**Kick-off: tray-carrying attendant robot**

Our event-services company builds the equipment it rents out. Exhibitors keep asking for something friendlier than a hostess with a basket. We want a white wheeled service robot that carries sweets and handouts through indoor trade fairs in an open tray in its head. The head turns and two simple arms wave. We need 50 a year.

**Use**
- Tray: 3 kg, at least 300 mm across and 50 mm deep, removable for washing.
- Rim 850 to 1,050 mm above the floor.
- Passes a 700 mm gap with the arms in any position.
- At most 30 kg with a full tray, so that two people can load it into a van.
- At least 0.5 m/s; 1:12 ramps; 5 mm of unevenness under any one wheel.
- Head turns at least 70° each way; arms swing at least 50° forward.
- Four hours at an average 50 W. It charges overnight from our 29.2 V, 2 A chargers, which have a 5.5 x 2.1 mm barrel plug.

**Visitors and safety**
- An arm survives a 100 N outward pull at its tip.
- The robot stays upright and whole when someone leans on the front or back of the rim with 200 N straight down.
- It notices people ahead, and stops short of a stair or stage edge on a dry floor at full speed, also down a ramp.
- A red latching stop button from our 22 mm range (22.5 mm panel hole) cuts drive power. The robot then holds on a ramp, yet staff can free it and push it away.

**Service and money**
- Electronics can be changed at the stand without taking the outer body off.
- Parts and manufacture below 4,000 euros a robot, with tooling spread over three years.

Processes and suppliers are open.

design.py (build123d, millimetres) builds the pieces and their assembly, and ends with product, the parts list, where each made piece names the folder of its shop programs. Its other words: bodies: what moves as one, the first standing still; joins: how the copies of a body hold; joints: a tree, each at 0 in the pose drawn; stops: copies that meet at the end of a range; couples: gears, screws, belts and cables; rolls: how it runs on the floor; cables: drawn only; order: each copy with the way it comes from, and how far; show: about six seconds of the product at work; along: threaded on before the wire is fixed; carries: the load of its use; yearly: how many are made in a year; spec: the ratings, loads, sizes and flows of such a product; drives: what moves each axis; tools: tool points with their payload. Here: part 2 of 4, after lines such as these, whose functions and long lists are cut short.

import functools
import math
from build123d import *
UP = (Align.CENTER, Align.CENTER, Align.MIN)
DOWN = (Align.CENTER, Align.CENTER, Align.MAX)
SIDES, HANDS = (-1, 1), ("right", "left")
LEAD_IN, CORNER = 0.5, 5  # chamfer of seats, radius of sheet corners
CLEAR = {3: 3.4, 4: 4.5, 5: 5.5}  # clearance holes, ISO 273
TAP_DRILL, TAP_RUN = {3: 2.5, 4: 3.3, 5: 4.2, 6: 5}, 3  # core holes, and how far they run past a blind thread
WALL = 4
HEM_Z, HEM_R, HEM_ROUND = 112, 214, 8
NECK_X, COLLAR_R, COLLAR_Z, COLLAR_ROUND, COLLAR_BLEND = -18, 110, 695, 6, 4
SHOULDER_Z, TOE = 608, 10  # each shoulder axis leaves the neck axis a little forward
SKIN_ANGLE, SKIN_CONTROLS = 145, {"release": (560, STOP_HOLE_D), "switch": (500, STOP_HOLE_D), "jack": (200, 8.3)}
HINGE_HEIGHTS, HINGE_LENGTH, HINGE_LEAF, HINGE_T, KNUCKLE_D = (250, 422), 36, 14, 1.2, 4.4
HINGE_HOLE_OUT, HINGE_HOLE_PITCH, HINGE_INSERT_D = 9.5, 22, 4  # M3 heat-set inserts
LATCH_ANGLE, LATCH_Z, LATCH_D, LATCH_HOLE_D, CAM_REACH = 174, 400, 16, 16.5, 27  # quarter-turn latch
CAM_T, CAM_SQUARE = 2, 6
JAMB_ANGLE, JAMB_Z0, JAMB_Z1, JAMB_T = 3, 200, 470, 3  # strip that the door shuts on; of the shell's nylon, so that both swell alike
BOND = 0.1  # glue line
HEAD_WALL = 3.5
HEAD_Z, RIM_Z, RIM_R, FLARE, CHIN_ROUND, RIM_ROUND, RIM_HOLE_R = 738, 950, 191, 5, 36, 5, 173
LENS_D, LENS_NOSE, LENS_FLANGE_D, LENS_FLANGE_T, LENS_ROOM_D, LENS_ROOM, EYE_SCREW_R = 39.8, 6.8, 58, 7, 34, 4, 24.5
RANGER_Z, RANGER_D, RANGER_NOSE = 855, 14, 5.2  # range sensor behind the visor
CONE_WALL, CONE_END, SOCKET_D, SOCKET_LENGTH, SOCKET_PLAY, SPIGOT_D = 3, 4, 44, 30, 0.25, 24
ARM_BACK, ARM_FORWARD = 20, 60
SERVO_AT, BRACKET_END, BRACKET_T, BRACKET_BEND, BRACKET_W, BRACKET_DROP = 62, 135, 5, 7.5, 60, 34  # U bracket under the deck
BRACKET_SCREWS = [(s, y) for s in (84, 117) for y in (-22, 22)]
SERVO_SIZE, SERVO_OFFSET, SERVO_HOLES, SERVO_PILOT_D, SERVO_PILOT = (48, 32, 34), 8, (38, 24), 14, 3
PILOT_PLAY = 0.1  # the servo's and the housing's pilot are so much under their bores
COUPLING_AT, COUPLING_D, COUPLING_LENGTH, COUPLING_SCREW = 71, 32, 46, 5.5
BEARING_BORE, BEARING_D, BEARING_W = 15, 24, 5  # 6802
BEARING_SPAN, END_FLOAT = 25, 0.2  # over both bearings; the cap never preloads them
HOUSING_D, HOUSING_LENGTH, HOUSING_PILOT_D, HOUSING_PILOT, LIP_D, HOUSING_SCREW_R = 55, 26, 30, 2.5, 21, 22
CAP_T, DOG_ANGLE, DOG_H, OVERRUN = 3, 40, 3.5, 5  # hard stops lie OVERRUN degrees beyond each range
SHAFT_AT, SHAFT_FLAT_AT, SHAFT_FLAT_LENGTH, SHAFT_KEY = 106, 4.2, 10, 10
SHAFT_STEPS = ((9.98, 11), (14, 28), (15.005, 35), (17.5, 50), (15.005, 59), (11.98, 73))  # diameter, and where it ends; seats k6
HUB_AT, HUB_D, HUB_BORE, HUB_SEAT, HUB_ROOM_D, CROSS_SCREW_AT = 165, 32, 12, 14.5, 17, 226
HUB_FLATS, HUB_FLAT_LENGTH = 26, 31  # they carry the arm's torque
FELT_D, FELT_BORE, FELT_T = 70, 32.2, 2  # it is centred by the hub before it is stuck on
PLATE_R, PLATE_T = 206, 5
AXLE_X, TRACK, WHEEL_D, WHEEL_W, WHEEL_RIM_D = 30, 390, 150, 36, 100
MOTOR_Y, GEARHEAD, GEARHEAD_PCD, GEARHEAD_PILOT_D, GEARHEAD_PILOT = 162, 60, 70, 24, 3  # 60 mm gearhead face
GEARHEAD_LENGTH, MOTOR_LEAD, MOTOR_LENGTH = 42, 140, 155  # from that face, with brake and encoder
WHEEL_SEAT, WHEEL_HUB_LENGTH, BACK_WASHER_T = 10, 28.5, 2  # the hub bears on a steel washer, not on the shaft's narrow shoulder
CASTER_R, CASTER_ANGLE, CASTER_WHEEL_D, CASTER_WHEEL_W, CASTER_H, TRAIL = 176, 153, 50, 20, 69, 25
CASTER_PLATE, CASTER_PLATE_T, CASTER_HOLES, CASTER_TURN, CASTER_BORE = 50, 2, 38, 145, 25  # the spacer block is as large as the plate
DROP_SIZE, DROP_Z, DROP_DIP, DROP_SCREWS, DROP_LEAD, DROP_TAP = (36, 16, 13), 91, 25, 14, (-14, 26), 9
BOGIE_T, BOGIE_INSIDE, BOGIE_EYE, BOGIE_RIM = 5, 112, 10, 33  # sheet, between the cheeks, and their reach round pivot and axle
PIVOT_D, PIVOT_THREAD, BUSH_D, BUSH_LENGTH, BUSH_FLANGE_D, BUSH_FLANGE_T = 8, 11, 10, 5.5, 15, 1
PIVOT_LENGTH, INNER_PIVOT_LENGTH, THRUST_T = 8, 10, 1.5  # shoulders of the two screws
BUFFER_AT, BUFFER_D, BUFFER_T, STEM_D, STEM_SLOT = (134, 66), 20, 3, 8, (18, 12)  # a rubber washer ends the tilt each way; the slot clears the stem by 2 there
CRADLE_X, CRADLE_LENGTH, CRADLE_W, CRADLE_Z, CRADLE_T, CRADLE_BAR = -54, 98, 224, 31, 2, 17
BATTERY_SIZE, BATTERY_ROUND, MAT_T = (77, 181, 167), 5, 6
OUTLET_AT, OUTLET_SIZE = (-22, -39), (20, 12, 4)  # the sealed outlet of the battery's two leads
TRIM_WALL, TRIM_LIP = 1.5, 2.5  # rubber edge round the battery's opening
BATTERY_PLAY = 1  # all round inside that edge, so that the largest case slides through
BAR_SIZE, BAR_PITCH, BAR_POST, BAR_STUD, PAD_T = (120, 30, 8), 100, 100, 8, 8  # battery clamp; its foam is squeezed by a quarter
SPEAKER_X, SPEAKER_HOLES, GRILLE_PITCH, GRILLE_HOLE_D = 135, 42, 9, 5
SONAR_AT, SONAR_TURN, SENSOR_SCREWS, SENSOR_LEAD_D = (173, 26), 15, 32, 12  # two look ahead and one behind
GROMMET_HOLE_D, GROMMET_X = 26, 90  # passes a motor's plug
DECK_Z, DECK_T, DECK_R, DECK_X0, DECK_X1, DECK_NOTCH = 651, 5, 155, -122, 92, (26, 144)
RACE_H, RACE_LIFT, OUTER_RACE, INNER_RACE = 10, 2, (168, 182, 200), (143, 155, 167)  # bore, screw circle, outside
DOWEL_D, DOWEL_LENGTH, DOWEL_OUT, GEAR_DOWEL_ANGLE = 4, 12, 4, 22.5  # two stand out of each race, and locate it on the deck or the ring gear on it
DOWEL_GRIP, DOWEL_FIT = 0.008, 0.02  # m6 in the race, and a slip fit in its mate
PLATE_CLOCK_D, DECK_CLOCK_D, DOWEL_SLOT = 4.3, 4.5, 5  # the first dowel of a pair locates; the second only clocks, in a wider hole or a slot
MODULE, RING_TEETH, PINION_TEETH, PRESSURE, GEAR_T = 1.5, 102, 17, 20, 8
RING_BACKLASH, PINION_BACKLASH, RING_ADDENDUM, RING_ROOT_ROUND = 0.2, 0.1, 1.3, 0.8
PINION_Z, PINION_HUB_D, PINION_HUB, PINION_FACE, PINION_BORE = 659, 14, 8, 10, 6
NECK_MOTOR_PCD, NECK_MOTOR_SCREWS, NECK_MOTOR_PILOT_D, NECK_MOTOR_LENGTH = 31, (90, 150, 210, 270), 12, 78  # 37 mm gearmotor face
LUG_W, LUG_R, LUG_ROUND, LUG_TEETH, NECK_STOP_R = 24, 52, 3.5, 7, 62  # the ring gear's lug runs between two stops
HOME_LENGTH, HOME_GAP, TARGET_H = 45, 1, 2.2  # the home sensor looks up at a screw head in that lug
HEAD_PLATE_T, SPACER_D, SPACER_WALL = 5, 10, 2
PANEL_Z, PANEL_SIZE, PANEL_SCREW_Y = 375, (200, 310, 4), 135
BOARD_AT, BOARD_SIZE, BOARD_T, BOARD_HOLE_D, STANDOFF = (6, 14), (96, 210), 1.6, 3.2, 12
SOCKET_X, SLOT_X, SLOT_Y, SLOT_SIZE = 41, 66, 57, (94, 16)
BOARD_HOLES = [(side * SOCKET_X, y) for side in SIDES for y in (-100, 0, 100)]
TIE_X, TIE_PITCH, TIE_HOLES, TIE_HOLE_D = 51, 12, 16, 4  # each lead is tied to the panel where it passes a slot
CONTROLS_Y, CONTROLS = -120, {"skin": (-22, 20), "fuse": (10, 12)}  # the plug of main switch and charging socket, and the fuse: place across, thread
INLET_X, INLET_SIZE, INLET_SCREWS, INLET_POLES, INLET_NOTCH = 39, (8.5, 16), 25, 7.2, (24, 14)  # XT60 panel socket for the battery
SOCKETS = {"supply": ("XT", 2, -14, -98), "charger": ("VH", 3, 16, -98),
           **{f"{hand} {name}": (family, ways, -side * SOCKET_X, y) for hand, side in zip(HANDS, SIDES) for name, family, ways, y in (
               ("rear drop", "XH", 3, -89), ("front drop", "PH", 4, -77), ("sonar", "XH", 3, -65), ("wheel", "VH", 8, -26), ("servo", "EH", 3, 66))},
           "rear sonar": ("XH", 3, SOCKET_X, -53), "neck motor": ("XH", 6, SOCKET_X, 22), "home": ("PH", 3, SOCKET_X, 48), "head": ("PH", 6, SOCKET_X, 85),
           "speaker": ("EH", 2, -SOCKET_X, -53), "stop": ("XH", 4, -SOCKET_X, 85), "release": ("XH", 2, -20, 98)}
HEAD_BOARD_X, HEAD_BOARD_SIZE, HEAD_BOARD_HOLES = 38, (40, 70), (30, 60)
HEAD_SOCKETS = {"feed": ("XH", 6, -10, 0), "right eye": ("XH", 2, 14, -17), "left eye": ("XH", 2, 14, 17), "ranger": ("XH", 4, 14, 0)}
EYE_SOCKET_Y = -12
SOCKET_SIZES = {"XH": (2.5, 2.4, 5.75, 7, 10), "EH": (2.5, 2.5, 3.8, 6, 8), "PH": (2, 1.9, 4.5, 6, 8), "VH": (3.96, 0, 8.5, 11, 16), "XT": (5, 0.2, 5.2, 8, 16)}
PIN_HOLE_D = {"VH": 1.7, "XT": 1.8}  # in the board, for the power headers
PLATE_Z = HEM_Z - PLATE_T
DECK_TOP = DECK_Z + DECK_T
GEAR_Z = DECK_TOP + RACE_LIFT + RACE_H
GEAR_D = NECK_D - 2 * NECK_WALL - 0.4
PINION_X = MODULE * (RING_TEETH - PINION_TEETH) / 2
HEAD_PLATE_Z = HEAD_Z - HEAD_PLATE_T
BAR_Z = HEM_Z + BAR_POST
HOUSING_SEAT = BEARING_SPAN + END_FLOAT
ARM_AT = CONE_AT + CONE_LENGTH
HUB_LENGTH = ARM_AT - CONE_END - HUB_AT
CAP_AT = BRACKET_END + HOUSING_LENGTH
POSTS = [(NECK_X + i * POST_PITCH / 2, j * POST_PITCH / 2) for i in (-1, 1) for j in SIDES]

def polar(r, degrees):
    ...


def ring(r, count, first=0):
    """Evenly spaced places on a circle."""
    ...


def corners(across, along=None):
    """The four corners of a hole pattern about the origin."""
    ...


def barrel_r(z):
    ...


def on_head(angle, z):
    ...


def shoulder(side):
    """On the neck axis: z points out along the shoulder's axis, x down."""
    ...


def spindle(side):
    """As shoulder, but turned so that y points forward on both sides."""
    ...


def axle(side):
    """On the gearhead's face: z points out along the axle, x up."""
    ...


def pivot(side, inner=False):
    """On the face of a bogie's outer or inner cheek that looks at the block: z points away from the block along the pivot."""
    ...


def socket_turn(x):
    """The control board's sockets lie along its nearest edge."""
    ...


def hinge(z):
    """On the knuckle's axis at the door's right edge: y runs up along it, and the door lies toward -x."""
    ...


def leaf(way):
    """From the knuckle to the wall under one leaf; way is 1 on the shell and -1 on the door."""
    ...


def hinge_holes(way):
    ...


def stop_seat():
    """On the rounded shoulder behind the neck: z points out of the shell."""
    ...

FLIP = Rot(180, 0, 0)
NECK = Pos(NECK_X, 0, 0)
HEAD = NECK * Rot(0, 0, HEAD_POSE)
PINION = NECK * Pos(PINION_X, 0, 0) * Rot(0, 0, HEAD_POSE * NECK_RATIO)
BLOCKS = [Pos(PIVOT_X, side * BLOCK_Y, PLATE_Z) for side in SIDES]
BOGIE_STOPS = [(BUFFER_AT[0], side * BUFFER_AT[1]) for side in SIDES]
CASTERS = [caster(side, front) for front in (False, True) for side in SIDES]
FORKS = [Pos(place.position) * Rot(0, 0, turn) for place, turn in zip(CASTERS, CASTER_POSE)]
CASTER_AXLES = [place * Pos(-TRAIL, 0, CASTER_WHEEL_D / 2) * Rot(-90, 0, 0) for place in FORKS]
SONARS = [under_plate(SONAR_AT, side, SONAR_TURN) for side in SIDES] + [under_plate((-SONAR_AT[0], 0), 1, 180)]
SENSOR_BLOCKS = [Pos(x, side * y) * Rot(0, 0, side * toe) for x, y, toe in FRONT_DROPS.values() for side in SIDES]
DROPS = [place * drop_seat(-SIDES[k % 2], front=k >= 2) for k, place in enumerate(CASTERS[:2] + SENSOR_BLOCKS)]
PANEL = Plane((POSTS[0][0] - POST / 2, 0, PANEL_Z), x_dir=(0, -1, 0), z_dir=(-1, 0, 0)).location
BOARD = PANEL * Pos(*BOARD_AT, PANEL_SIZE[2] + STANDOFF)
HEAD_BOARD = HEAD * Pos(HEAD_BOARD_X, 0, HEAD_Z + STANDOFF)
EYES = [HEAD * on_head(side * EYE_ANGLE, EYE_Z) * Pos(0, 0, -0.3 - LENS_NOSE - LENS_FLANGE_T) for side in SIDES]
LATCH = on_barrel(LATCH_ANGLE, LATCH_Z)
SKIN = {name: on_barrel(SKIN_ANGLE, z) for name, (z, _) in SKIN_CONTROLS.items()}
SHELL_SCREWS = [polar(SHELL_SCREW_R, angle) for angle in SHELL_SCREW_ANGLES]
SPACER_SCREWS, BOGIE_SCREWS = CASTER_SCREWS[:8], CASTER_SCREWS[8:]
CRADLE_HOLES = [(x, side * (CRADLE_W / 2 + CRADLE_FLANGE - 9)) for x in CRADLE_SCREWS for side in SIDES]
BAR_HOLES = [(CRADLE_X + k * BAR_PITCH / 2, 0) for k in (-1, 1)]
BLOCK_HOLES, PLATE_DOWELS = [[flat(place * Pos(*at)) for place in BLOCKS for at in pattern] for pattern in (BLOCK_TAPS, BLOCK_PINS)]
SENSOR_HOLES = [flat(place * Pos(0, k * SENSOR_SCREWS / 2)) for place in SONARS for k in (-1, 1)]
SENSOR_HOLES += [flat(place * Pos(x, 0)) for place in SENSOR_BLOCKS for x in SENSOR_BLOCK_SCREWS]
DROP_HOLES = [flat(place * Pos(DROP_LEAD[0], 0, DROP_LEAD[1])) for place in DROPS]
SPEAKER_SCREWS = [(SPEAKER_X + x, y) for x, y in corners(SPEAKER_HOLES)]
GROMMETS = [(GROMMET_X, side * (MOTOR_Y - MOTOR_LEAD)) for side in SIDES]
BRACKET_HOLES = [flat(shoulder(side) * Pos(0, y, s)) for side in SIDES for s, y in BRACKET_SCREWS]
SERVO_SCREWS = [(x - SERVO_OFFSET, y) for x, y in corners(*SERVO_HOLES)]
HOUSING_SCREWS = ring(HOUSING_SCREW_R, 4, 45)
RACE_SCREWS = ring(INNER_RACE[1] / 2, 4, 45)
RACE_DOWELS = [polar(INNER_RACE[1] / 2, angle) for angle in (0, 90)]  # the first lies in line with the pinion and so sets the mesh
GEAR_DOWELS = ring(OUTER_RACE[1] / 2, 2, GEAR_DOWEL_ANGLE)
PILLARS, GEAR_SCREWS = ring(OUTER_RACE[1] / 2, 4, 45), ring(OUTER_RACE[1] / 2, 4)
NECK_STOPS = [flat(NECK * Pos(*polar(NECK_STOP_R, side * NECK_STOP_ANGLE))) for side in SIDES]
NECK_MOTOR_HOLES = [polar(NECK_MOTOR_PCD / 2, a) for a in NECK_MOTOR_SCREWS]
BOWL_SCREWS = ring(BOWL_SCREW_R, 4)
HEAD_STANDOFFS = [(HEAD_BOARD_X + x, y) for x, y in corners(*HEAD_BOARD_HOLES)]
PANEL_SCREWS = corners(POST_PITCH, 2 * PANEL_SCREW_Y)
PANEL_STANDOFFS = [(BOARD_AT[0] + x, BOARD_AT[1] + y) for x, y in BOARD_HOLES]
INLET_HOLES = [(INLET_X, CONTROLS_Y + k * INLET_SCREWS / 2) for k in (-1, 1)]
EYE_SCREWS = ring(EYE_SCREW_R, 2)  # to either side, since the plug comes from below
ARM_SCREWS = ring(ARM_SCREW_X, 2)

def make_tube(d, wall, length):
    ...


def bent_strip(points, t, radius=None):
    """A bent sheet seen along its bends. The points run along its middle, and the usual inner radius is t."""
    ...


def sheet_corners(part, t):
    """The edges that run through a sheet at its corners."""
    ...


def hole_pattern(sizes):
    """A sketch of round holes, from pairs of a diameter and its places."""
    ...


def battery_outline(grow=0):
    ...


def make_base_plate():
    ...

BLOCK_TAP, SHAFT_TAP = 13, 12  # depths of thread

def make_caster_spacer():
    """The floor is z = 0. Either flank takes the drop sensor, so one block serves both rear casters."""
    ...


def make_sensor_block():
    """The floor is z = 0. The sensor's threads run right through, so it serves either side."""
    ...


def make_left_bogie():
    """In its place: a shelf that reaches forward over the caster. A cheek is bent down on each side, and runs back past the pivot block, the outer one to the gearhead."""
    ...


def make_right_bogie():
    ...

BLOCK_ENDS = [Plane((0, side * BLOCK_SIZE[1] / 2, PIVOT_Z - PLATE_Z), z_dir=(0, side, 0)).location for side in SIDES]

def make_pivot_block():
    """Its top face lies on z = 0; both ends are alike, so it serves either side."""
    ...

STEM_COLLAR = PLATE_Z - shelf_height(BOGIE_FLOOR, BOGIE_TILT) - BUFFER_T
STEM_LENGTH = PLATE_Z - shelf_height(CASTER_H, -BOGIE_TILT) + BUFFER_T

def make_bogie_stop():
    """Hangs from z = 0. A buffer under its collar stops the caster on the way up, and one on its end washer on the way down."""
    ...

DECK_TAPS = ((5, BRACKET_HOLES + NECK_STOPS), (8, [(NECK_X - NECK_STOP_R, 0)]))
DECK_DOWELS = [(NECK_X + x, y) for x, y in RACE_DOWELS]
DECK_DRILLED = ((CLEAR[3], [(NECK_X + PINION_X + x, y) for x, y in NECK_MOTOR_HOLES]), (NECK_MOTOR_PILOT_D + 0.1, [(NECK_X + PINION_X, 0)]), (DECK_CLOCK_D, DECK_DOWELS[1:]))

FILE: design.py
DECK_REAMED = ((DOWEL_D + DOWEL_FIT, DECK_DOWELS[:1]),)


def make_deck():
    holes = hole_pattern(((CLEAR[5], POSTS + [(NECK_X + x, y) for x, y in RACE_SCREWS]), (GROMMET_HOLE_D, [(NECK_X, 0)]), *DECK_DRILLED, *DECK_REAMED, *DECK_TAPS))
    with BuildPart() as deck:
        with BuildSketch() as outline:
            Circle(DECK_R)
            with Locations(((DECK_X0 + DECK_X1) / 2, 0)):
                Rectangle(DECK_X1 - DECK_X0, 3 * DECK_R, mode=Mode.INTERSECT)
            with Locations((DECK_X0, 0)):
                Rectangle(2 * DECK_NOTCH[0], DECK_NOTCH[1], mode=Mode.SUBTRACT)  # room for the stop button
            fillet(outline.vertices(), 5)
        extrude(amount=DECK_T)
        extrude(holes, DECK_T, mode=Mode.SUBTRACT)
    return deck.part


def make_panel():
    holes = hole_pattern(((CLEAR[4], PANEL_SCREWS), (CLEAR[3], PANEL_STANDOFFS + INLET_HOLES), *[(d + 0.3, [(x, CONTROLS_Y)]) for x, d in CONTROLS.values()]))
    with BuildPart() as panel:
        with BuildSketch():
            RectangleRounded(*PANEL_SIZE[:2], 6)
            with Locations(BOARD_AT):
                with GridLocations(2 * SLOT_X, 2 * SLOT_Y, 2, 2):
                    SlotOverall(*SLOT_SIZE, rotation=90, mode=Mode.SUBTRACT)
                with GridLocations(2 * TIE_X, TIE_PITCH, 2, TIE_HOLES):
                    Circle(TIE_HOLE_D / 2, mode=Mode.SUBTRACT)
            with Locations((INLET_X, CONTROLS_Y)):
                RectangleRounded(INLET_SIZE[0] + 0.5, INLET_SIZE[1] + 0.5, 0.5, mode=Mode.SUBTRACT)
            with Locations((INLET_X, -PANEL_SIZE[1] / 2)):
                RectangleRounded(INLET_NOTCH[0], 2 * INLET_NOTCH[1], 3, mode=Mode.SUBTRACT)  # passes the battery's plug
        extrude(amount=PANEL_SIZE[2])
        extrude(holes, PANEL_SIZE[2], mode=Mode.SUBTRACT)
    return panel.part


def make_board(size, holes, headers=()):
    with BuildPart() as board:
        with BuildSketch():
            RectangleRounded(*size, 3)
            with Locations(*holes):
                Circle(BOARD_HOLE_D / 2, mode=Mode.SUBTRACT)
            for family, ways, x, y in headers:
                with Locations(Pos(x, y) * Rot(0, 0, socket_turn(x))), GridLocations(SOCKET_SIZES[family][0], 0, ways, 1):
                    Circle(PIN_HOLE_D[family] / 2, mode=Mode.SUBTRACT)
        extrude(amount=BOARD_T)
    return board.part


def make_control_board():
    return make_board(BOARD_SIZE, BOARD_HOLES, [header for header in SOCKETS.values() if header[0] in PIN_HOLE_D])


def make_head_board():
    return make_board(HEAD_BOARD_SIZE, corners(*HEAD_BOARD_HOLES))


def make_eye_board():
    with BuildPart() as board:
        Cylinder(LENS_FLANGE_D / 2, BOARD_T, align=UP)
        with Locations(*EYE_SCREWS):
            Hole(BOARD_HOLE_D / 2)
    return board.part


# ---------------------------------------------------------------- Shoulder drive

def make_shoulder_bracket():
    """In the shoulder's frame: its web lies under the deck."""
    web, inner, outer = SHOULDER_Z - DECK_Z + BRACKET_T / 2, SERVO_AT + BRACKET_T / 2, BRACKET_END - BRACKET_T / 2
    strip = bent_strip(((BRACKET_DROP, inner), (web, inner), (web, outer), (BRACKET_DROP, outer)), BRACKET_T, BRACKET_BEND)
    with BuildPart() as bracket:
        extrude(Plane.XZ * strip, BRACKET_W / 2, both=True)
        fillet(sheet_corners(bracket, BRACKET_T), CORNER)
        for leg, pilot, d, screws in ((inner, SERVO_PILOT_D, 3, SERVO_SCREWS), (outer, HOUSING_PILOT_D, 4, HOUSING_SCREWS)):
            with Locations((0, 0, leg)):
                Hole(pilot / 2, BRACKET_T)  # both bored in line
                with Locations(*screws):
                    Hole(d / 2, BRACKET_T)
        with Locations(*[Plane.YZ.offset(web).location * Pos(y, s) for s, y in BRACKET_SCREWS]):
            Hole(CLEAR[5] / 2, BRACKET_T)
    return bracket.part


def make_bearing_housing():
    with BuildPart() as housing:
        Cylinder(HOUSING_D / 2, HOUSING_LENGTH, align=UP)
        Cylinder((HOUSING_PILOT_D - PILOT_PLAY) / 2, HOUSING_PILOT, align=DOWN)
        chamfer(housing.edges().sort_by(Axis.Z)[0], LEAD_IN)
        Hole(LIP_D / 2)
        with Locations((0, 0, HOUSING_LENGTH)):
            Hole(BEARING_D / 2, HOUSING_SEAT)  # H7
        chamfer(housing.edges().group_by(Axis.Z)[-1], LEAD_IN)
        with Locations(*HOUSING_SCREWS):
            Hole(CLEAR[4] / 2)
    return housing.part


def make_bearing_cap():
    """Its notch bounds the swing of the hub's dog; on the left it is turned over."""
    first, last = 90 - ARM_BACK - OVERRUN - DOG_ANGLE / 2, 90 + ARM_FORWARD + OVERRUN + DOG_ANGLE / 2
    with BuildPart() as cap:
        Cylinder(HOUSING_D / 2, CAP_T, align=UP)
        with BuildSketch():
            with BuildLine():
                arc = CenterArc((0, 0), HUB_D / 2 + 1, first, last - first)
                Polyline(arc @ 1, (0, 0), arc @ 0)
            make_face()
            Circle(LIP_D / 2)
        extrude(amount=CAP_T, mode=Mode.SUBTRACT)
        with Locations(*HOUSING_SCREWS):
            Hole(CLEAR[4] / 2)
    return cap.part


SHAFT_LENGTH = SHAFT_STEPS[-1][1]
KEY_AT = (SHAFT_STEPS[-2][1] + SHAFT_LENGTH) / 2 + 0.5
KEYWAYS = {10: (3, 1.8, 1.4), 12: (4, 2.5, 1.8)}  # DIN 6885: width, depth in the shaft, depth in the hub


def shaft_line():
    """Half the shaft's section as radius and height, with a lead-in where each seat begins."""
    line, start = [], 0
    thickest = max(SHAFT_STEPS)[1]
    for d, end in SHAFT_STEPS:
        r = d / 2
        if end < thickest:
            shoulder_left = not line or r - line[-1][0] > 1.1 * LEAD_IN
            line += [(r - LEAD_IN, start)] * shoulder_left + [(r, start + LEAD_IN), (r, end)]
        elif end > thickest:
            line += [(r, start), (r, end - LEAD_IN), (r - LEAD_IN, end)]
        else:
            line += [(r, start), (r, end)]
        start = end
    return line


def make_shoulder_shaft():
    width, depth, _ = KEYWAYS[HUB_BORE]
    with BuildPart() as shaft:
        with BuildSketch(Plane.XZ):
            Polygon((0, SHAFT_LENGTH), (0, 0), *shaft_line(), align=None)
        revolve(axis=Axis.Z)
        with BuildSketch(Plane.XZ.offset(SHAFT_FLAT_AT)):
            Rectangle(10, SHAFT_FLAT_LENGTH, align=(Align.CENTER, Align.MIN))
        extrude(amount=2, mode=Mode.SUBTRACT)
        with BuildSketch(Plane.XZ.offset(HUB_BORE / 2 - depth)):
            with Locations((0, KEY_AT)):
                SlotOverall(SHAFT_KEY, width, rotation=90)
        extrude(amount=depth, mode=Mode.SUBTRACT)
        with Locations((0, 0, SHAFT_LENGTH)):
            Hole(4 / 2, SHAFT_TAP)
            Hole(TAP_DRILL[4] / 2, SHAFT_TAP + TAP_RUN)
    return shaft.part


def make_shoulder_hub():
    width, _, depth = KEYWAYS[HUB_BORE]
    with BuildPart() as hub:
        Cylinder(HUB_D / 2, HUB_LENGTH, align=UP)
        Hole(HUB_BORE / 2)  # H7
        chamfer([hub.edges().filter_by(GeomType.CIRCLE).group_by(Axis.Z)[k].sort_by(SortBy.RADIUS)[k] for k in (0, -1)], LEAD_IN)
        with Locations((0, 0, HUB_SEAT)):
            Cylinder(HUB_ROOM_D / 2, HUB_LENGTH, align=UP, mode=Mode.SUBTRACT)
        Box(width, HUB_BORE / 2 + depth, HUB_SEAT, align=(Align.CENTER, Align.MAX, Align.MIN), mode=Mode.SUBTRACT)
        with BuildSketch():  # the dog that meets the ends of the cap's notch
            Polygon((0, 0), polar(HUB_D, 90 - DOG_ANGLE / 2), polar(HUB_D, 90 + DOG_ANGLE / 2), align=None)
            Circle(HUB_D / 2, mode=Mode.INTERSECT)
            Circle(LIP_D / 2, mode=Mode.SUBTRACT)
        extrude(amount=-DOG_H)
        with Locations(*[(side * (HUB_FLATS + HUB_D) / 2, 0, HUB_LENGTH) for side in SIDES]):
            Box(HUB_D, HUB_D, HUB_FLAT_LENGTH, align=DOWN, mode=Mode.SUBTRACT)
        with Locations(Plane.ZX.shift_origin((0, 0, CROSS_SCREW_AT - HUB_AT))):
            Cylinder(5 / 2, HUB_D, align=UP, mode=Mode.SUBTRACT)
    return hub.part


def make_felt_ring():
    return make_tube(FELT_D, (FELT_D - FELT_BORE) / 2, FELT_T)


# ---------------------------------------------------------------- Neck drive

def flank_angle(teeth, thickness, r):
    """Half the angle that an involute tooth of this thickness on the pitch circle spans at radius r."""
    pitch_r, pressure = MODULE * teeth / 2, math.radians(PRESSURE)
    roll = math.acos(min(pitch_r * math.cos(pressure) / r, 1))
    return math.degrees(thickness / 2 / pitch_r + math.tan(pressure) - pressure - math.tan(roll) + roll)


def tooth(teeth, thickness, low, high, foot):
    """One tooth along +x with involute flanks from radius low to high, which stands on radius foot."""
    middle = low + 0.45 * (high - low)
    with BuildSketch() as shape:
        with BuildLine():
            flanks = [ThreePointArc(*[polar(r, way * flank_angle(teeth, thickness, r)) for r in (low, middle, high)]) for way in (-1, 1)]
            Line(flanks[0] @ 1, flanks[1] @ 1)
            Polyline(flanks[0] @ 0, *[polar(foot, way * flank_angle(teeth, thickness, low)) for way in (-1, 1)], flanks[1] @ 0)
        make_face()
    return shape.sketch


RING_GAP = math.pi * MODULE / 2 + RING_BACKLASH
RING_TIP_R, RING_ROOT_R = MODULE * RING_TEETH / 2 - RING_ADDENDUM, MODULE * (RING_TEETH / 2 + 1.25)


def ring_gap():
    """The room between two teeth of the ring gear."""
    gap = tooth(RING_TEETH, RING_GAP, RING_TIP_R - 0.3, RING_ROOT_R, RING_TIP_R - 3)
    return fillet(gap.vertices().group_by(Axis.X)[-1], RING_ROOT_ROUND)


def ring_room():
    """The room inside the teeth, round the lug."""
    with BuildSketch() as room:
        Circle(RING_TIP_R)
        with Locations((-LUG_R, 0)):
            Rectangle(LUG_R, LUG_W, align=(Align.MAX, Align.CENTER), mode=Mode.SUBTRACT)
        fillet(room.vertices().filter_by(lambda v: v.X < 0), LUG_ROUND)
    return room.sketch


def ring_slot():
    """The second dowel's slot, which points at the first."""
    with BuildSketch() as slot:
        with Locations(GEAR_DOWELS[1]):
            SlotOverall(DOWEL_SLOT, DOWEL_D + DOWEL_FIT, rotation=GEAR_DOWEL_ANGLE)
    return slot.sketch


RING_HOLES, RING_TAPS = ((CLEAR[5], GEAR_SCREWS), (SPACER_D + 0.2, PILLARS), (DOWEL_D + DOWEL_FIT, GEAR_DOWELS[:1])), ((4, [(-NECK_STOP_R, 0)]),)
RING_GAPS, RING_PITCH = RING_TEETH - LUG_TEETH, 360 / RING_TEETH
FIRST_GAP = -(RING_GAPS - 1) / 2 * RING_PITCH


def make_ring_gear():
    room, gap, slot, holes = ring_room(), ring_gap(), ring_slot(), hole_pattern(RING_HOLES + RING_TAPS)
    with BuildPart() as gear:
        with BuildSketch():
            Circle(GEAR_D / 2)
            add(room, mode=Mode.SUBTRACT)
            with PolarLocations(0, RING_GAPS, FIRST_GAP, RING_GAPS * RING_PITCH):
                add(gap, mode=Mode.SUBTRACT)
        extrude(amount=GEAR_T)
        extrude(holes, GEAR_T, mode=Mode.SUBTRACT)
        extrude(slot, GEAR_T, mode=Mode.SUBTRACT)
    return gear.part


def make_pinion():
    pitch_r = MODULE * PINION_TEETH / 2
    root_r, base_r = pitch_r - 1.25 * MODULE, polar(pitch_r, PRESSURE)[0]
    one = tooth(PINION_TEETH, math.pi * MODULE / 2 - PINION_BACKLASH, base_r, pitch_r + MODULE, root_r - 0.5)
    with BuildPart() as pinion:
        with BuildSketch(Plane.XY.offset(PINION_HUB)) as wheel:
            Circle(root_r)
            with PolarLocations(0, PINION_TEETH):
                add(one)
            fillet(wheel.vertices().filter_by(lambda v: abs(math.hypot(v.X, v.Y) - root_r) < 0.01), 0.3 * MODULE)
        extrude(amount=PINION_FACE)
        Cylinder(PINION_HUB_D / 2, PINION_HUB, align=UP)
        Hole(PINION_BORE / 2)  # H7
        chamfer(pinion.edges().group_by(Axis.Z)[0].sort_by(SortBy.RADIUS)[0], LEAD_IN)
        with Locations(Plane.YZ.shift_origin((0, 0, PINION_HUB / 2))):
            Cylinder(4 / 2, PINION_HUB_D, align=UP, mode=Mode.SUBTRACT)
    return pinion.part


HEAD_PLATE_TAPS = ((5, BOWL_SCREWS),)


def make_head_plate():
    holes = hole_pattern(((CLEAR[5], PILLARS), (CLEAR[3], HEAD_STANDOFFS), (GROMMET_HOLE_D, [(0, 0)]), *HEAD_PLATE_TAPS))
    with BuildPart() as plate:
        Cylinder(GEAR_D / 2, HEAD_PLATE_T, align=UP)
        extrude(holes, HEAD_PLATE_T, mode=Mode.SUBTRACT)
    return plate.part


# ---------------------------------------------------------------- Bought units, drawn to their outer sizes

def make_wheel_motor():
    """Gearhead, motor, brake and encoder; the face is z = 0, and the lead leaves toward +x."""
    with BuildPart() as case:
        with BuildSketch():
            RectangleRounded(GEARHEAD, GEARHEAD, 3)
        extrude(amount=-GEARHEAD_LENGTH)
        Cylinder(52 / 2, 117, align=DOWN)
        Cylinder(44 / 2, MOTOR_LENGTH, align=DOWN)
        Cylinder(GEARHEAD_PILOT_D / 2, GEARHEAD_PILOT, align=UP)
        with Locations(Plane.YZ.shift_origin((0, 0, -MOTOR_LEAD))):
            Cylinder(10 / 2, 27, align=UP)
        Hole(12.1 / 2, 20)
        with PolarLocations(GEARHEAD_PCD / 2, 4, 45):
            Hole(5 / 2, 12)
    return case.part


WHEEL_SHAFT, WHEEL_KEY = WHEEL_SEAT + WHEEL_HUB_LENGTH - 0.5, 20
WHEEL_KEY_AT = (WHEEL_SEAT + WHEEL_SHAFT) / 2


def make_wheel_motor_shaft():
    width, depth, _ = KEYWAYS[10]
    with BuildPart() as shaft:
        Cylinder(12 / 2, 20, align=DOWN)
        Cylinder(12 / 2, WHEEL_SEAT - BACK_WASHER_T, align=UP)
        Cylinder(9.98 / 2, WHEEL_SHAFT, align=UP)
        chamfer(shaft.edges().sort_by(Axis.Z)[-1], LEAD_IN)
        with BuildSketch(Plane.YZ.offset(5 - depth)):
            with Locations((0, WHEEL_KEY_AT)):
                SlotOverall(WHEEL_KEY, width, rotation=90)
        extrude(amount=depth, mode=Mode.SUBTRACT)
        with Locations((0, 0, WHEEL_SHAFT)):
            Hole(4 / 2, SHAFT_TAP + 1)
    return shaft.part


def make_wheel_hub():
    """About the wheel's middle plane."""
    inner, half, rim = MOTOR_Y + WHEEL_SEAT - TRACK / 2, WHEEL_W / 2 - 2, WHEEL_RIM_D / 2
    outer = inner + WHEEL_HUB_LENGTH
    width, _, depth = KEYWAYS[10]
    with BuildPart() as hub:
        with BuildSketch(Plane.XZ):
            Polygon((5, inner + LEAD_IN), (5 + LEAD_IN, inner), (14, inner), (16, 2), (rim - 7, 2), (rim - 4, -half), (rim, -half), (rim, half), (rim - 4, half),
                    (rim - 8, 7), (24, 7), (14, half), (10, half), (10, outer), (5, outer), align=None)
        revolve(axis=Axis.Z)
        with Locations((0, 0, inner)):
            Box(5 + depth, width, WHEEL_HUB_LENGTH, align=(Align.MIN, Align.CENTER, Align.MIN), mode=Mode.SUBTRACT)
    return hub.part


def make_tyre():
    with BuildPart() as tyre:
        with BuildSketch(Plane.XZ) as section:
            with Locations((WHEEL_RIM_D / 2, 0)):
                Rectangle((WHEEL_D - WHEEL_RIM_D) / 2, WHEEL_W, align=(Align.MIN, Align.CENTER))
            fillet(section.vertices().group_by(Axis.X)[-1], 14)
            with Locations(*[(WHEEL_RIM_D / 2 + 7, side * WHEEL_W / 2) for side in SIDES]):
                Circle(1.5, mode=Mode.SUBTRACT)  # groove round each side wall
        revolve(axis=Axis.Z)
    return tyre.part


def make_caster_plate():
    """The floor is z = 0."""
    with BuildPart() as plate:
        with BuildSketch(Plane.XY.offset(CASTER_H)):
            RectangleRounded(CASTER_PLATE, CASTER_PLATE, 5)
            with Locations(*corners(CASTER_HOLES)):
                Circle(CLEAR[5] / 2, mode=Mode.SUBTRACT)
        extrude(amount=-CASTER_PLATE_T)
        with Locations((0, 0, CASTER_H)):
            Cylinder(18, 7, align=DOWN)
            Cylinder(4, 13.1, align=DOWN)
        with Locations((0, 0, CASTER_H - 13.1)):
            Cylinder(7, 1.5, align=DOWN)
    return plate.part


def make_caster_fork():
    crown, axle_z, inside = CASTER_H - 13, CASTER_WHEEL_D / 2, CASTER_WHEEL_W / 2 + 0.5
    with BuildPart() as fork:
        with BuildSketch(Plane.XZ):
            Polygon((14, crown + 1), (-14, crown + 1), (-TRAIL - 6.5, axle_z + 2.5), (-TRAIL + 4.5, axle_z - 5.3), (11, crown - 9), align=None)
            with Locations((-TRAIL, axle_z)):
                Circle(7)
        extrude(amount=inside + 2, both=True)
        Box(2 * CASTER_H, 2 * inside, 2 * CASTER_H, mode=Mode.SUBTRACT)
        with Locations((0, 0, crown)):
            Cylinder(19.5, 6, align=UP)
            Hole(4.05, 7)
        with Locations(Plane.XZ.shift_origin((-TRAIL, 0, axle_z))):
            Cylinder(3, 2 * inside + 6)
    return fork.part


def make_caster_wheel():
    with BuildPart() as wheel:
        Cylinder(CASTER_WHEEL_D / 2, CASTER_WHEEL_W)
        fillet(wheel.edges().filter_by(GeomType.CIRCLE), 5)
        with BuildSketch(*[Plane.XY.offset(side * CASTER_WHEEL_W / 2) for side in SIDES]):
            Circle(16)
            Circle(7, mode=Mode.SUBTRACT)
        extrude(amount=4, both=True, mode=Mode.SUBTRACT)
        Hole(3.05)
    return wheel.part


def make_battery():
    with BuildPart() as battery:
        with BuildSketch():
            RectangleRounded(*battery_outline())
        extrude(amount=BATTERY_SIZE[2])
        with Locations((*OUTLET_AT, BATTERY_SIZE[2])):
            Box(*OUTLET_SIZE, align=UP)
    return battery.part


def make_clamp_spacer():
    """A hexagon standoff that stands on z = 0, with its stud below."""
    with BuildPart() as spacer:
        with BuildSketch():
            RegularPolygon(8 / 2, 6, major_radius=False)
        extrude(amount=BAR_POST)
        Cylinder(5 / 2, BAR_STUD, align=DOWN)
        with Locations((0, 0, BAR_POST)):
            Hole(5 / 2, BLOCK_TAP)
    return spacer.part


def make_pivot_screw(length):
    """A shoulder screw; its shoulder seats on z = 0."""
    with BuildPart() as screw:
        Cylinder(6 / 2, PIVOT_THREAD, align=DOWN)
        Cylinder((PIVOT_D - 0.03) / 2, length, align=UP)
        with Locations((0, 0, length)):
            Cylinder(13 / 2, 5.5, align=UP)
        with BuildSketch(Plane.XY.offset(length + 5.5)):
            RegularPolygon(4 / 2, 6, major_radius=False)
        extrude(amount=-3.3, mode=Mode.SUBTRACT)
    return screw.part


def make_edge_trim():
    """A rubber U that lines the battery's opening; the plate's underside is z = 0."""
    with BuildPart() as trim:
        with BuildSketch(Plane.XY.offset(-TRIM_WALL), Plane.XY.offset(PLATE_T)):
            RectangleRounded(*battery_outline(BATTERY_PLAY + TRIM_WALL + TRIM_LIP))
        extrude(amount=TRIM_WALL)
        with BuildSketch():
            RectangleRounded(*battery_outline(BATTERY_PLAY + TRIM_WALL))
        extrude(amount=PLATE_T)
        with BuildSketch():
            RectangleRounded(*battery_outline(BATTERY_PLAY))
        extrude(amount=2 * PLATE_T, both=True, mode=Mode.SUBTRACT)
    return trim.part


def make_servo():
    """The output face is z = 0."""
    with BuildPart() as case:
        with BuildSketch():
            with Locations((-SERVO_OFFSET, 0)):
                RectangleRounded(*SERVO_SIZE[:2], 4)
            with Locations(*SERVO_SCREWS):
                Circle(3.2 / 2, mode=Mode.SUBTRACT)
        extrude(amount=-SERVO_SIZE[2])
        Cylinder((SERVO_PILOT_D - PILOT_PLAY) / 2, SERVO_PILOT, align=UP)
        Hole(6.05 / 2, 10)
    return case.part


def make_d_shaft(length, way):
    """The 6 mm output shaft of a servo or gearmotor, with its flat toward the angle way."""
    with BuildPart() as shaft:
        Cylinder(5.98 / 2, length, align=UP)
        Cylinder(5.98 / 2, 10, align=DOWN)
        with Locations(Rot(0, 0, way) * Pos(2.5, 0, 7)):
            Box(2, 6, length, align=(Align.MIN, Align.CENTER, Align.MIN), mode=Mode.SUBTRACT)
    return shaft.part


COUPLING_HUB = 2 * COUPLING_SCREW
COUPLING_SCREWS = (COUPLING_SCREW, COUPLING_LENGTH - COUPLING_SCREW)


def make_coupling():
    with BuildPart() as coupling:
        Cylinder(COUPLING_D / 2, COUPLING_LENGTH, align=UP)
        # Necks at the disc spring and at the detent balls, then the folds of the bellows
        with BuildSketch(Plane.XZ):
            with Locations(*[(COUPLING_D / 2, COUPLING_HUB + z) for z in (2, 8)]):
                Rectangle(6, 2)
            with Locations((COUPLING_D / 2, COUPLING_LENGTH - COUPLING_HUB - 6)), GridLocations(0, 3, 1, 4):
                SlotOverall(8, 1.5)
        revolve(axis=Axis.Z, mode=Mode.SUBTRACT)
        Hole(6 / 2, COUPLING_HUB + 1)
        with Locations((0, 0, COUPLING_LENGTH)):
            Hole(10 / 2, COUPLING_HUB + 1)
        with Locations(*[Plane.XZ.shift_origin((0, 0, z)) for z in COUPLING_SCREWS]):
            Cylinder(4 / 2, COUPLING_D, align=UP, mode=Mode.SUBTRACT)
    return coupling.part


def make_neck_motor():
    with BuildPart() as case:
        Cylinder(37 / 2, 30, align=DOWN)
        Cylinder(34 / 2, NECK_MOTOR_LENGTH, align=DOWN)
        Cylinder(NECK_MOTOR_PILOT_D / 2, DECK_T, align=UP)
        Hole(6.05 / 2, 10)
        with Locations(*NECK_MOTOR_HOLES):
            Hole(3 / 2, 7)
    return case.part


def make_race(sizes, holes, dowels, face):
    """The dowels are pressed home into blind holes in the face at this height."""
    bore, _, outside = sizes
    with BuildPart() as race:
        Cylinder(outside / 2, RACE_H, align=UP)
        Hole(bore / 2)
        with Locations(*holes):
            Hole(5 / 2)
        with Locations(*[(x, y, face) for x, y in dowels]):
            Hole((DOWEL_D - DOWEL_GRIP) / 2, DOWEL_LENGTH - DOWEL_OUT)
    return race.part


SONAR_LENGTH, SONAR_H = 24, 22


def make_range_sensor():
    """It hangs under the base plate and looks along +x; its lead leaves through the boss on top."""
    with BuildPart() as sensor:
        Box(SONAR_LENGTH, SENSOR_SCREWS + 12, SONAR_H, align=DOWN)
        Cylinder(SENSOR_LEAD_D / 2 - 0.15, PLATE_T + 3, align=UP)
        with GridLocations(0, SENSOR_SCREWS, 1, 2):
            Hole(3 / 2, 8)
        with BuildSketch(Plane.YZ.shift_origin((0, 0, -SONAR_H / 2)).offset(SONAR_LENGTH / 2)):
            with GridLocations(24, 0, 2, 1):
                Circle(8)
        extrude(amount=6)
    return sensor.part


def make_drop_sensor():
    """It lies on its flank on z = 0 and looks along +x; its lead leaves from the other flank."""
    length, _, thickness = DROP_SIZE
    with BuildPart() as sensor:
        Box(*DROP_SIZE, align=UP)
        with Locations((DROP_LEAD[0], 0, thickness)):
            Cylinder(5 / 2, 2, align=UP)
        with GridLocations(DROP_SCREWS, 0, 2, 1):
            Hole(3.2 / 2)
        with BuildSketch(Plane.YZ.shift_origin((0, 0, thickness / 2)).offset(length / 2)):
            with GridLocations(7.5, 0, 2, 1):
                Circle(3)
        extrude(amount=-1, mode=Mode.SUBTRACT)
    return sensor.part


SPEAKER_H = 24


def make_speaker():
    with BuildPart() as speaker:
        with BuildSketch():
            RectangleRounded(SPEAKER_HOLES + 10, SPEAKER_HOLES + 10, 5)
            with Locations(*corners(SPEAKER_HOLES)):
                Circle(CLEAR[3] / 2, mode=Mode.SUBTRACT)
        extrude(amount=2)
        Cone(25, 14, 14, align=UP)
        Cylinder(18, SPEAKER_H, align=UP)
        Cone(23, 8, 9, align=UP, mode=Mode.SUBTRACT)
    return speaker.part


def make_turned(*steps, bore=0):
    """A round bought part: steps of diameter, from and to."""
    with BuildPart() as part:
        for d, z0, z1 in steps:
            with Locations((0, 0, z0)):
                Cylinder(d / 2, z1 - z0, align=UP)
        if bore:
            Hole(bore / 2)
    return part.part


def make_grommet(bore, hole=GROMMET_HOLE_D):
    """Split, so that it goes round a lead whose plug has passed the hole."""
    return make_turned((round(1.15 * hole, 1), -1.5, 0), (hole, 0, PLATE_T), (hole + 6, PLATE_T, PLATE_T + 1.5), bore=bore)


STOP_DEPTH, SWITCH_DEPTH, FUSE_DEPTH, JACK_DEPTH, RANGER_DEPTH = 26, 26, 36, 13, 20

SKIN_SOCKET_DEPTH, SKIN_PLUG = 16, 36  # behind and before the panel's face
INLET_DEPTH, INLET_PLUG = 10, 20  # behind the panel's back, and before it with the plug


def make_stop_cap():
    with BuildPart() as cap:
        with Locations((0, 0, 13)):
            Cylinder(15, 12, align=UP)
        fillet(cap.edges().sort_by(Axis.Z)[-1], 5)
        with Locations((0, 0, 3)):
            Cylinder(10, 10, align=UP)
    return cap.part


def make_push_switch():
    """Its button lies flush in its bezel, which bears on z = 0."""
    with BuildPart() as switch:
        Cone(26 / 2, 22 / 2, 2.5, align=UP)
        Cylinder(22 / 2, 14, align=DOWN)
        Cylinder(20 / 2, SWITCH_DEPTH, align=DOWN)
        with BuildSketch(Plane.XY.offset(2.5)):
            Circle(17 / 2)
            Circle(16 / 2, mode=Mode.SUBTRACT)
        extrude(amount=-2, mode=Mode.SUBTRACT)
    return switch.part


def make_charging_socket():
    with BuildPart() as jack:
        Cylinder(10 / 2, 2, align=UP)
        Cylinder(8 / 2, 8, align=DOWN)
        Cylinder(6.5 / 2, JACK_DEPTH, align=DOWN)
        with Locations((0, 0, 2)):
            Hole(5.6 / 2, 11)
        with Locations((0, 0, 1)):
            Cylinder(2 / 2, 10, align=DOWN)
    return jack.part


def make_battery_socket():
    """With its plug in it. It goes in from behind the panel, whose back is z = 0."""
    with BuildPart() as socket:
        with BuildSketch():
            RectangleRounded(14, INLET_SCREWS + 9, 3)
            with GridLocations(0, INLET_SCREWS, 1, 2):
                Circle(3 / 2, mode=Mode.SUBTRACT)
        extrude(amount=-4)
        Box(*INLET_SIZE, INLET_DEPTH, align=DOWN)
        Box(*INLET_SIZE, INLET_PLUG, align=UP)
    return socket.part


def make_hinge_leaf(way):
    """In the knuckle's frame; the leaf on the shell has the outer knuckles and the pin."""
    third, seat = HINGE_LENGTH / 3, leaf(way)
    spans = [(k * (third + 0.05), third - 0.1) for k in (-1, 1)] if way > 0 else [(0, third)]
    with BuildPart() as part:
        with BuildSketch(Plane(seat)):
            with Locations((way * ((HINGE_LEAF + KNUCKLE_D / 2 + 0.3) / 2 - HINGE_HOLE_OUT), 0)):
                RectangleRounded(HINGE_LEAF - KNUCKLE_D / 2 - 0.3, HINGE_LENGTH, 1)
            for y, length in spans:
                with Locations((way * (2 - HINGE_HOLE_OUT), y)):
                    Rectangle(4, length)
            with GridLocations(0, HINGE_HOLE_PITCH, 1, 2):
                Circle(3.2 / 2, mode=Mode.SUBTRACT)
        extrude(amount=HINGE_T)
        for y, length in spans:
            with Locations(Plane.ZX.offset(y)):
                Cylinder(KNUCKLE_D / 2 - 0.05, length)
        with Locations(Plane.ZX):
            Cylinder(1 if way > 0 else 1.03, HINGE_LENGTH, mode=Mode.ADD if way > 0 else Mode.SUBTRACT)
    return part.part


CAM_DEPTH = WALL + BOND + JAMB_T + CAM_REACH ** 2 / (2 * (barrel_r(LATCH_Z) - WALL - JAMB_T)) + 0.05


def make_latch_barrel():
    with BuildPart() as barrel:
        with Locations((0, 0, -CAM_DEPTH)):
            Cylinder(9.95 / 2, CAM_DEPTH + 3, align=UP)
            Box(CAM_SQUARE, CAM_SQUARE, CAM_T - 0.2, align=DOWN)
            Hole(4 / 2, 8)
        with Locations((0, 0, 3)):
            Box(10, 1.6, 2, align=DOWN, mode=Mode.SUBTRACT)  # for a coin
    return barrel.part


def make_latch_cam():
    with BuildPart() as cam:
        with BuildSketch(Plane.XY.offset(-CAM_DEPTH)):
            with Locations((7 - (CAM_REACH + 7) / 2, 0)):
                SlotOverall(CAM_REACH + 7, 14)
            Rectangle(CAM_SQUARE + 0.1, CAM_SQUARE + 0.1, mode=Mode.SUBTRACT)
        extrude(amount=-CAM_T)
    return cam.part


def make_socket(family, ways):
    """A keyed header with its plug in it."""
    pitch, ends, width, height, plugged = SOCKET_SIZES[family]
    length = pitch * ways + ends
    with BuildPart() as socket:
        Box(length, width, height, align=UP)
        Box(length - 1.6, width - 1.6, plugged, align=UP)
        with Locations((0, width / 2 - 0.8, 0)):
            Box(pitch, 1.6, plugged - 1, align=UP)
    return socket.part


EYE_PLUG = 9


def make_eye_socket():
    """A side-entry header with its plug, which leaves toward -y."""
    with BuildPart() as socket:
        with Locations((0, 1.5, 0)):
            Box(6, 7.6, 4.8, align=(Align.CENTER, Align.MAX, Align.MIN))
        with Locations((0, 0, 0.7)):
            Box(4.8, EYE_PLUG, 3.4, align=(Align.CENTER, Align.MAX, Align.MIN))
    return socket.part


# ---------------------------------------------------------------- Standard parts

CAP_HEADS = {3: (5.5, 3, 2.5), 4: (7, 4, 3), 5: (8.5, 5, 4)}  # ISO 4762: diameter, height, key
BUTTON_HEADS = {3: (5.7, 1.65, 2), 4: (7.6, 2.2, 2.5), 5: (9.5, 2.75, 3)}  # ISO 7380
FLANGES = {4: (9.4, 0.8), 5: (11.8, 1)}  # ISO 7380-2, whose flange stands for a washer on plastics: diameter, thickness


def make_screw(name):
    """By its standard's name, such as ISO4762 M5x16."""
    standard, size = name.split(" M")
    d, length = map(int, size.split("x"))
    head, height, key = {"ISO4762": CAP_HEADS, "ISO7380": BUTTON_HEADS, "flanged": BUTTON_HEADS, "ISO4026": {4: (0, 0, 2)}}[standard][d]
    with BuildPart() as screw:
        Cylinder(d / 2, length, align=DOWN)
        if standard == "ISO4762":
            Cylinder(head / 2, height, align=UP)
        if standard == "flanged":
            Cylinder(FLANGES[d][0] / 2, FLANGES[d][1], align=UP)
        if standard in ("ISO7380", "flanged"):
            with BuildSketch(Plane.XZ):
                with BuildLine():
                    dome = RadiusArc((head / 2, 0.15 * height), (0.65 * key, height), -0.6 * head)
                    Polyline(dome @ 1, (0, height), (0, 0), (head / 2, 0), dome @ 0)
                make_face()
            revolve(axis=Axis.Z)
        with BuildSketch(Plane.XY.offset(height)):
            RegularPolygon(key / 2, 6, major_radius=False)
        extrude(amount=-0.4 * d, mode=Mode.SUBTRACT)
    return screw.part


def make_nut(d, flats, height):
    with BuildPart() as nut:
        with BuildSketch():
            RegularPolygon(flats / 2, 6, major_radius=False)
            Circle(d / 2, mode=Mode.SUBTRACT)
        extrude(amount=height)
    return nut.part


def make_slot_nut():
    """For a 6 mm slot; z = 0 is the post's face, and the slot runs along y."""
    with BuildPart() as nut:
        with Locations((0, 0, -1.8)):
            Box(8, 10, 2.8, align=DOWN)
            Box(5.8, 10, 1.3, align=UP)
        Hole(4 / 2)
    return nut.part


def make_key(shaft_d, length):
    """DIN 6885 A; it stands on z = 0 and runs along x."""
    width = KEYWAYS[shaft_d][0]
    with BuildPart() as key:
        with BuildSketch():
            SlotOverall(length, width)
        extrude(amount=width)
    return key.part


def make_dowel():
    with BuildPart() as dowel:
        Cylinder(DOWEL_D / 2, DOWEL_LENGTH, align=UP)
        chamfer(dowel.edges().filter_by(GeomType.CIRCLE), 0.4)
    return dowel.part


# ---------------------------------------------------------------- Fasteners: name, standard, and the place of each copy
# Screws in tapped metal are set with medium threadlocker; those of the panel, the battery clamp and the door's hinges have a dry nylon patch instead.

def on_top(points, z, frame=Location()):
    return [frame * Pos(x, y, z) for x, y in points]


def from_below(points, z, frame=Location()):
    return [frame * Pos(x, y, z) * FLIP for x, y in points]


def on_spindles(*moves):
    return [spindle(side) * move for side in SIDES for move in moves]


def on_shoulders(points, at, turn=Location()):
    return [shoulder(side) * Pos(x, y, at) * turn for side in SIDES for x, y in points]


def across(way, r, z):
    """On a radius of the z axis at the angle way, pointing outward; x runs along the axis."""
    return Rot(0, 0, way) * Pos(r, 0, z) * Rot(0, 90, 0)


END_WASHER_T = 2
WHEEL_END, HUB_END = WHEEL_SEAT + WHEEL_HUB_LENGTH, HUB_AT + HUB_SEAT
HINGE_HOLES = hinge_holes(1) + hinge_holes(-1)
FASTENERS = {
    "Gearhead screw": ("ISO7380 M5x12", [axle(side) * Pos(x, y, BOGIE_T) for side in SIDES for x, y in ring(GEARHEAD_PCD / 2, 4, 45)]),
    "Wheel screw": ("ISO7380 M4x12", [axle(side) * Pos(0, 0, WHEEL_END + END_WASHER_T) for side in SIDES]),
    "Cradle screw": ("ISO7380 M5x8", from_below(CRADLE_HOLES, PLATE_Z - CRADLE_T, Pos(CRADLE_X, 0))),
    "Caster screw": ("ISO7380 M5x12", from_below(SPACER_SCREWS, CASTER_H - CASTER_PLATE_T)),
    "Bogie screw": ("ISO7380 M5x8", from_below(BOGIE_SCREWS, CASTER_H - CASTER_PLATE_T)),
    "Spacer screw": ("ISO7380 M5x16", on_top(SPACER_SCREWS, HEM_Z)),
    "Drop screw": ("ISO7380 M3x20", [screw for place in DROPS for screw in on_top(ring(DROP_SCREWS / 2, 2), DROP_SIZE[2], place)]),
    "Block screw": ("ISO4762 M5x16", on_top(BLOCK_HOLES + BOGIE_STOPS, HEM_Z)),
    "Buffer screw": ("ISO7380 M4x12", from_below(BOGIE_STOPS, PLATE_Z - STEM_LENGTH - END_WASHER_T)),
    "Sensor screw": ("ISO7380 M3x10", on_top(SENSOR_HOLES, HEM_Z)),
    "Speaker screw": ("ISO7380 M3x6", on_top(SPEAKER_SCREWS, HEM_Z + 2)),
    "Clamp screw": ("flanged M5x16", on_top(BAR_HOLES, BAR_Z + BAR_SIZE[2])),
    "Post screw": ("ISO4762 M5x16", from_below(POSTS, PLATE_Z) + on_top(POSTS, DECK_TOP)),
    "Panel screw": ("flanged M4x8", on_top(PANEL_SCREWS, PANEL_SIZE[2], PANEL)),
    "Inlet screw": ("ISO7380 M3x8", on_top(INLET_HOLES, PANEL_SIZE[2], PANEL)),
    "Standoff screw": ("ISO7380 M3x8", from_below(PANEL_STANDOFFS, 0, PANEL) + from_below(HEAD_STANDOFFS, HEAD_PLATE_Z, HEAD)),
    "Board screw": ("ISO7380 M3x6", on_top(BOARD_HOLES, BOARD_T, BOARD) + on_top(corners(*HEAD_BOARD_HOLES), BOARD_T, HEAD_BOARD)),
    "Servo screw": ("ISO4762 M3x40", on_shoulders(SERVO_SCREWS, SERVO_AT - SERVO_SIZE[2], FLIP)),
    "Housing screw": ("ISO4762 M4x35", on_shoulders(HOUSING_SCREWS, CAP_AT + CAP_T)),
    "Servo set screw": ("ISO4026 M4x12", on_spindles(across(-90, 2.5 + 12, COUPLING_AT + COUPLING_SCREWS[0]))),
    "Shaft set screw": ("ISO4026 M4x10", on_spindles(across(-90, SHAFT_FLAT_AT + 10, COUPLING_AT + COUPLING_SCREWS[1]))),
    "Shoulder screw": ("ISO4762 M5x10", from_below(BRACKET_HOLES, DECK_Z - BRACKET_T)),
    "Hub screw": ("ISO4762 M4x12", on_spindles(Pos(0, 0, HUB_END + END_WASHER_T))),
    "Cross screw": ("ISO4762 M5x16", on_spindles(across(90, SOCKET_D / 2, CROSS_SCREW_AT))),
    "Arm screw": ("ISO4762 M4x12", on_shoulders(ARM_SCREWS, ARM_AT - CONE_END, FLIP)),
    "Neck motor screw": ("ISO7380 M3x10", on_top(NECK_MOTOR_HOLES, DECK_TOP, Pos(NECK_X + PINION_X, 0))),
    "Pinion set screw": ("ISO4026 M4x4", [PINION * across(0, 2.5 + 4, PINION_Z + PINION_HUB / 2)]),
    "Race screw": ("ISO4762 M5x14", from_below(RACE_SCREWS, DECK_Z, NECK)),
    "Gear screw": ("ISO7380 M5x16", on_top(GEAR_SCREWS, GEAR_Z + GEAR_T, HEAD)),
    "Neck stop screw": ("ISO4762 M5x25", on_top(NECK_STOPS, GEAR_Z + GEAR_T)),
    "Target screw": ("ISO7380 M4x8", from_below([(-NECK_STOP_R, 0)], GEAR_Z, HEAD)),
    "Pillar screw": ("ISO4762 M5x80", on_top(PILLARS, HEAD_Z, HEAD)),
    "Bowl screw": ("flanged M5x10", on_top(BOWL_SCREWS, HEAD_Z + HEAD_WALL, HEAD)),
    "Eye screw": ("ISO7380 M3x8", [place for eye in EYES for place in from_below(EYE_SCREWS, -BOARD_T, eye)]),
    "Shell screw": ("ISO7380 M5x12", from_below(SHELL_SCREWS, PLATE_Z)),
    "Hinge screw": ("ISO7380 M3x5", [place * Pos(0, 0, HINGE_T) for place in HINGE_HOLES]),
    "Latch screw": ("ISO7380 M4x8", from_below([(0, 0)], -CAM_DEPTH - CAM_T, LATCH)),
}

# Headers: family and ways, and the place of each copy
SOCKET_PLACES = {name: BOARD * Pos(x, y, BOARD_T) * Rot(0, 0, socket_turn(x)) for name, (_, _, x, y) in SOCKETS.items()}
SOCKET_PLACES |= {name: HEAD_BOARD * Pos(x, y, BOARD_T) * Rot(0, 0, 90) for name, (_, _, x, y) in HEAD_SOCKETS.items()}
SOCKET_KINDS = {name: sizes[:2] for name, sizes in (SOCKETS | HEAD_SOCKETS).items()}
EYE_SOCKETS = [eye * Pos(0, EYE_SOCKET_Y, -BOARD_T) * Rot(0, 180, 0) for eye in EYES]
CONTROL_PLACES = {name: PANEL * Pos(x, CONTROLS_Y) for name, (x, _) in CONTROLS.items()}
RANGER = HEAD * on_head(0, RANGER_Z)
STOP = stop_seat() * Pos(0, 0, -0.2)
HOME = NECK * Pos(-NECK_STOP_R, 0, GEAR_Z - TARGET_H - HOME_GAP)


def socket_piece(family, ways):
    return f"{family}{ways} connector"


def sockets(family, ways):
    part = make_socket(family, ways)
    return [place * part for name, place in SOCKET_PLACES.items() if SOCKET_KINDS[name] == (family, ways)]


def screws(name):
    standard, places = FASTENERS[name]
    return copies(make_screw(standard), places)


def inside_skin(name, r):
    """Where a nut of this radius bears on the curved wall."""
    return SKIN[name] * Pos(0, 0, -WALL - r ** 2 / (2 * (barrel_r(SKIN_CONTROLS[name][0]) - WALL))) * FLIP


def copies(part, places):
    return [place * part for place in places]


def under(name, depth):
    """Where the washers or nuts of these screws lie."""
    return [place * Pos(0, 0, -depth) for place in FASTENERS[name][1]]


if __name__ == "__main__":
    axles, wheels = [axle(side) for side in SIDES], [axle(side) * Pos(0, 0, TRACK / 2 - MOTOR_Y) for side in SIDES]
    shaft_at, knuckles = Pos(0, 0, SHAFT_AT), [hinge(z) for z in HINGE_HEIGHTS]
    bearings = on_spindles(Pos(0, 0, CAP_AT - BEARING_SPAN), Pos(0, 0, CAP_AT - BEARING_W))
    caps = [spindle(-1) * Pos(0, 0, CAP_AT), spindle(1) * Pos(0, 0, CAP_AT + CAP_T) * Rot(0, 180, 0)]
    motors, pivots = [place * Rot(0, 0, side * 90) for place, side in zip(axles, SIDES)], [pivot(side, inner) for side in SIDES for inner in (False, True)]
    outer_ends, inner_ends = [[block * BLOCK_ENDS[k ^ inner] for k, block in enumerate(BLOCKS)] for inner in (False, True)]
    buffers = on_top(BOGIE_STOPS, PLATE_Z - STEM_COLLAR - BUFFER_T) + on_top(BOGIE_STOPS, PLATE_Z - STEM_LENGTH)
    dowels = on_top(RACE_DOWELS, DECK_TOP - DOWEL_OUT, NECK) + on_top(GEAR_DOWELS, GEAR_Z + DOWEL_OUT - DOWEL_LENGTH, HEAD)
    dowels += on_top(PLATE_DOWELS, PLATE_Z + DOWEL_OUT - DOWEL_LENGTH)
    panel_face, inside_wall = Pos(0, 0, PANEL_SIZE[2]), Pos(0, 0, -WALL)
    end_washer, thin_nut_m8 = make_tube(16, (16 - 4.3) / 2, END_WASHER_T), make_nut(8, 13, 4)
    ring_nut_m22 = make_tube(28, 3, 5)
    assembly = Compound(children=[
        Pos(0, 0, PLATE_Z) * make_base_plate(),  # Base plate-1
        Location() * make_right_bogie(),  # Right bogie-1
        Location() * make_left_bogie(),  # Left bogie-1
        *copies(make_wheel_motor(), motors),  # Wheel motor
        *copies(make_wheel_motor_shaft(), axles),  # Wheel motor shaft
        *copies(make_key(10, WHEEL_KEY), [place * across(0, 5 - KEYWAYS[10][1], WHEEL_KEY_AT) for place in axles]),  # Wheel key
        *copies(make_tube(20, (20 - 10.5) / 2, BACK_WASHER_T), [place * Pos(0, 0, WHEEL_SEAT - BACK_WASHER_T) for place in axles]),  # Back washer
        *copies(make_wheel_hub(), wheels),  # Wheel hub
        *copies(make_tyre(), wheels),  # Tyre
        *copies(end_washer, under("Wheel screw", END_WASHER_T) + under("Hub screw", END_WASHER_T)),  # End washer
        *copies(make_grommet(8), on_top(GROMMETS, PLATE_Z) + [NECK * Pos(0, 0, DECK_Z)]),  # Grommet
        *copies(make_grommet(4, SENSOR_LEAD_D), on_top(DROP_HOLES, PLATE_Z)),  # Small grommet
        HEAD * Pos(0, 0, HEAD_PLATE_Z) * make_grommet(4),  # Cable grip-1
        Pos(CRADLE_X, 0, PLATE_Z) * make_edge_trim(),  # Edge trim-1
        *copies(make_caster_plate(), CASTERS),  # Caster plate
        *copies(make_caster_fork(), FORKS),  # Caster fork
        *copies(make_caster_wheel(), CASTER_AXLES),  # Caster wheel
        *copies(make_caster_spacer(), CASTERS[:2]),  # Caster spacer
        *copies(make_pivot_block(), BLOCKS),  # Pivot block
        *copies(make_turned((BUSH_FLANGE_D, -BUSH_FLANGE_T, 0), (BUSH_D + 0.04, 0, BUSH_LENGTH - BUSH_FLANGE_T), bore=PIVOT_D + 0.03), pivots),  # Pivot bush
        *copies(make_pivot_screw(PIVOT_LENGTH), outer_ends),  # Pivot screw
        *copies(make_pivot_screw(INNER_PIVOT_LENGTH), inner_ends),  # Inner pivot screw
        *copies(make_turned((BUSH_FLANGE_D, PIVOT_LENGTH - THRUST_T, PIVOT_LENGTH), bore=PIVOT_D + 0.2), outer_ends),  # Thrust washer
        *copies(make_bogie_stop(), on_top(BOGIE_STOPS, PLATE_Z)),  # Bogie stop
        *copies(make_turned((BUFFER_D, 0, BUFFER_T), bore=STEM_D), buffers),  # Buffer
        *copies(make_turned((BUFFER_D, 0, END_WASHER_T), bore=4.3), under("Buffer screw", END_WASHER_T)),  # Buffer washer
        *copies(make_sensor_block(), SENSOR_BLOCKS),  # Sensor block
        *copies(make_range_sensor(), SONARS),  # Range sensor
        *copies(make_drop_sensor(), DROPS),  # Drop sensor
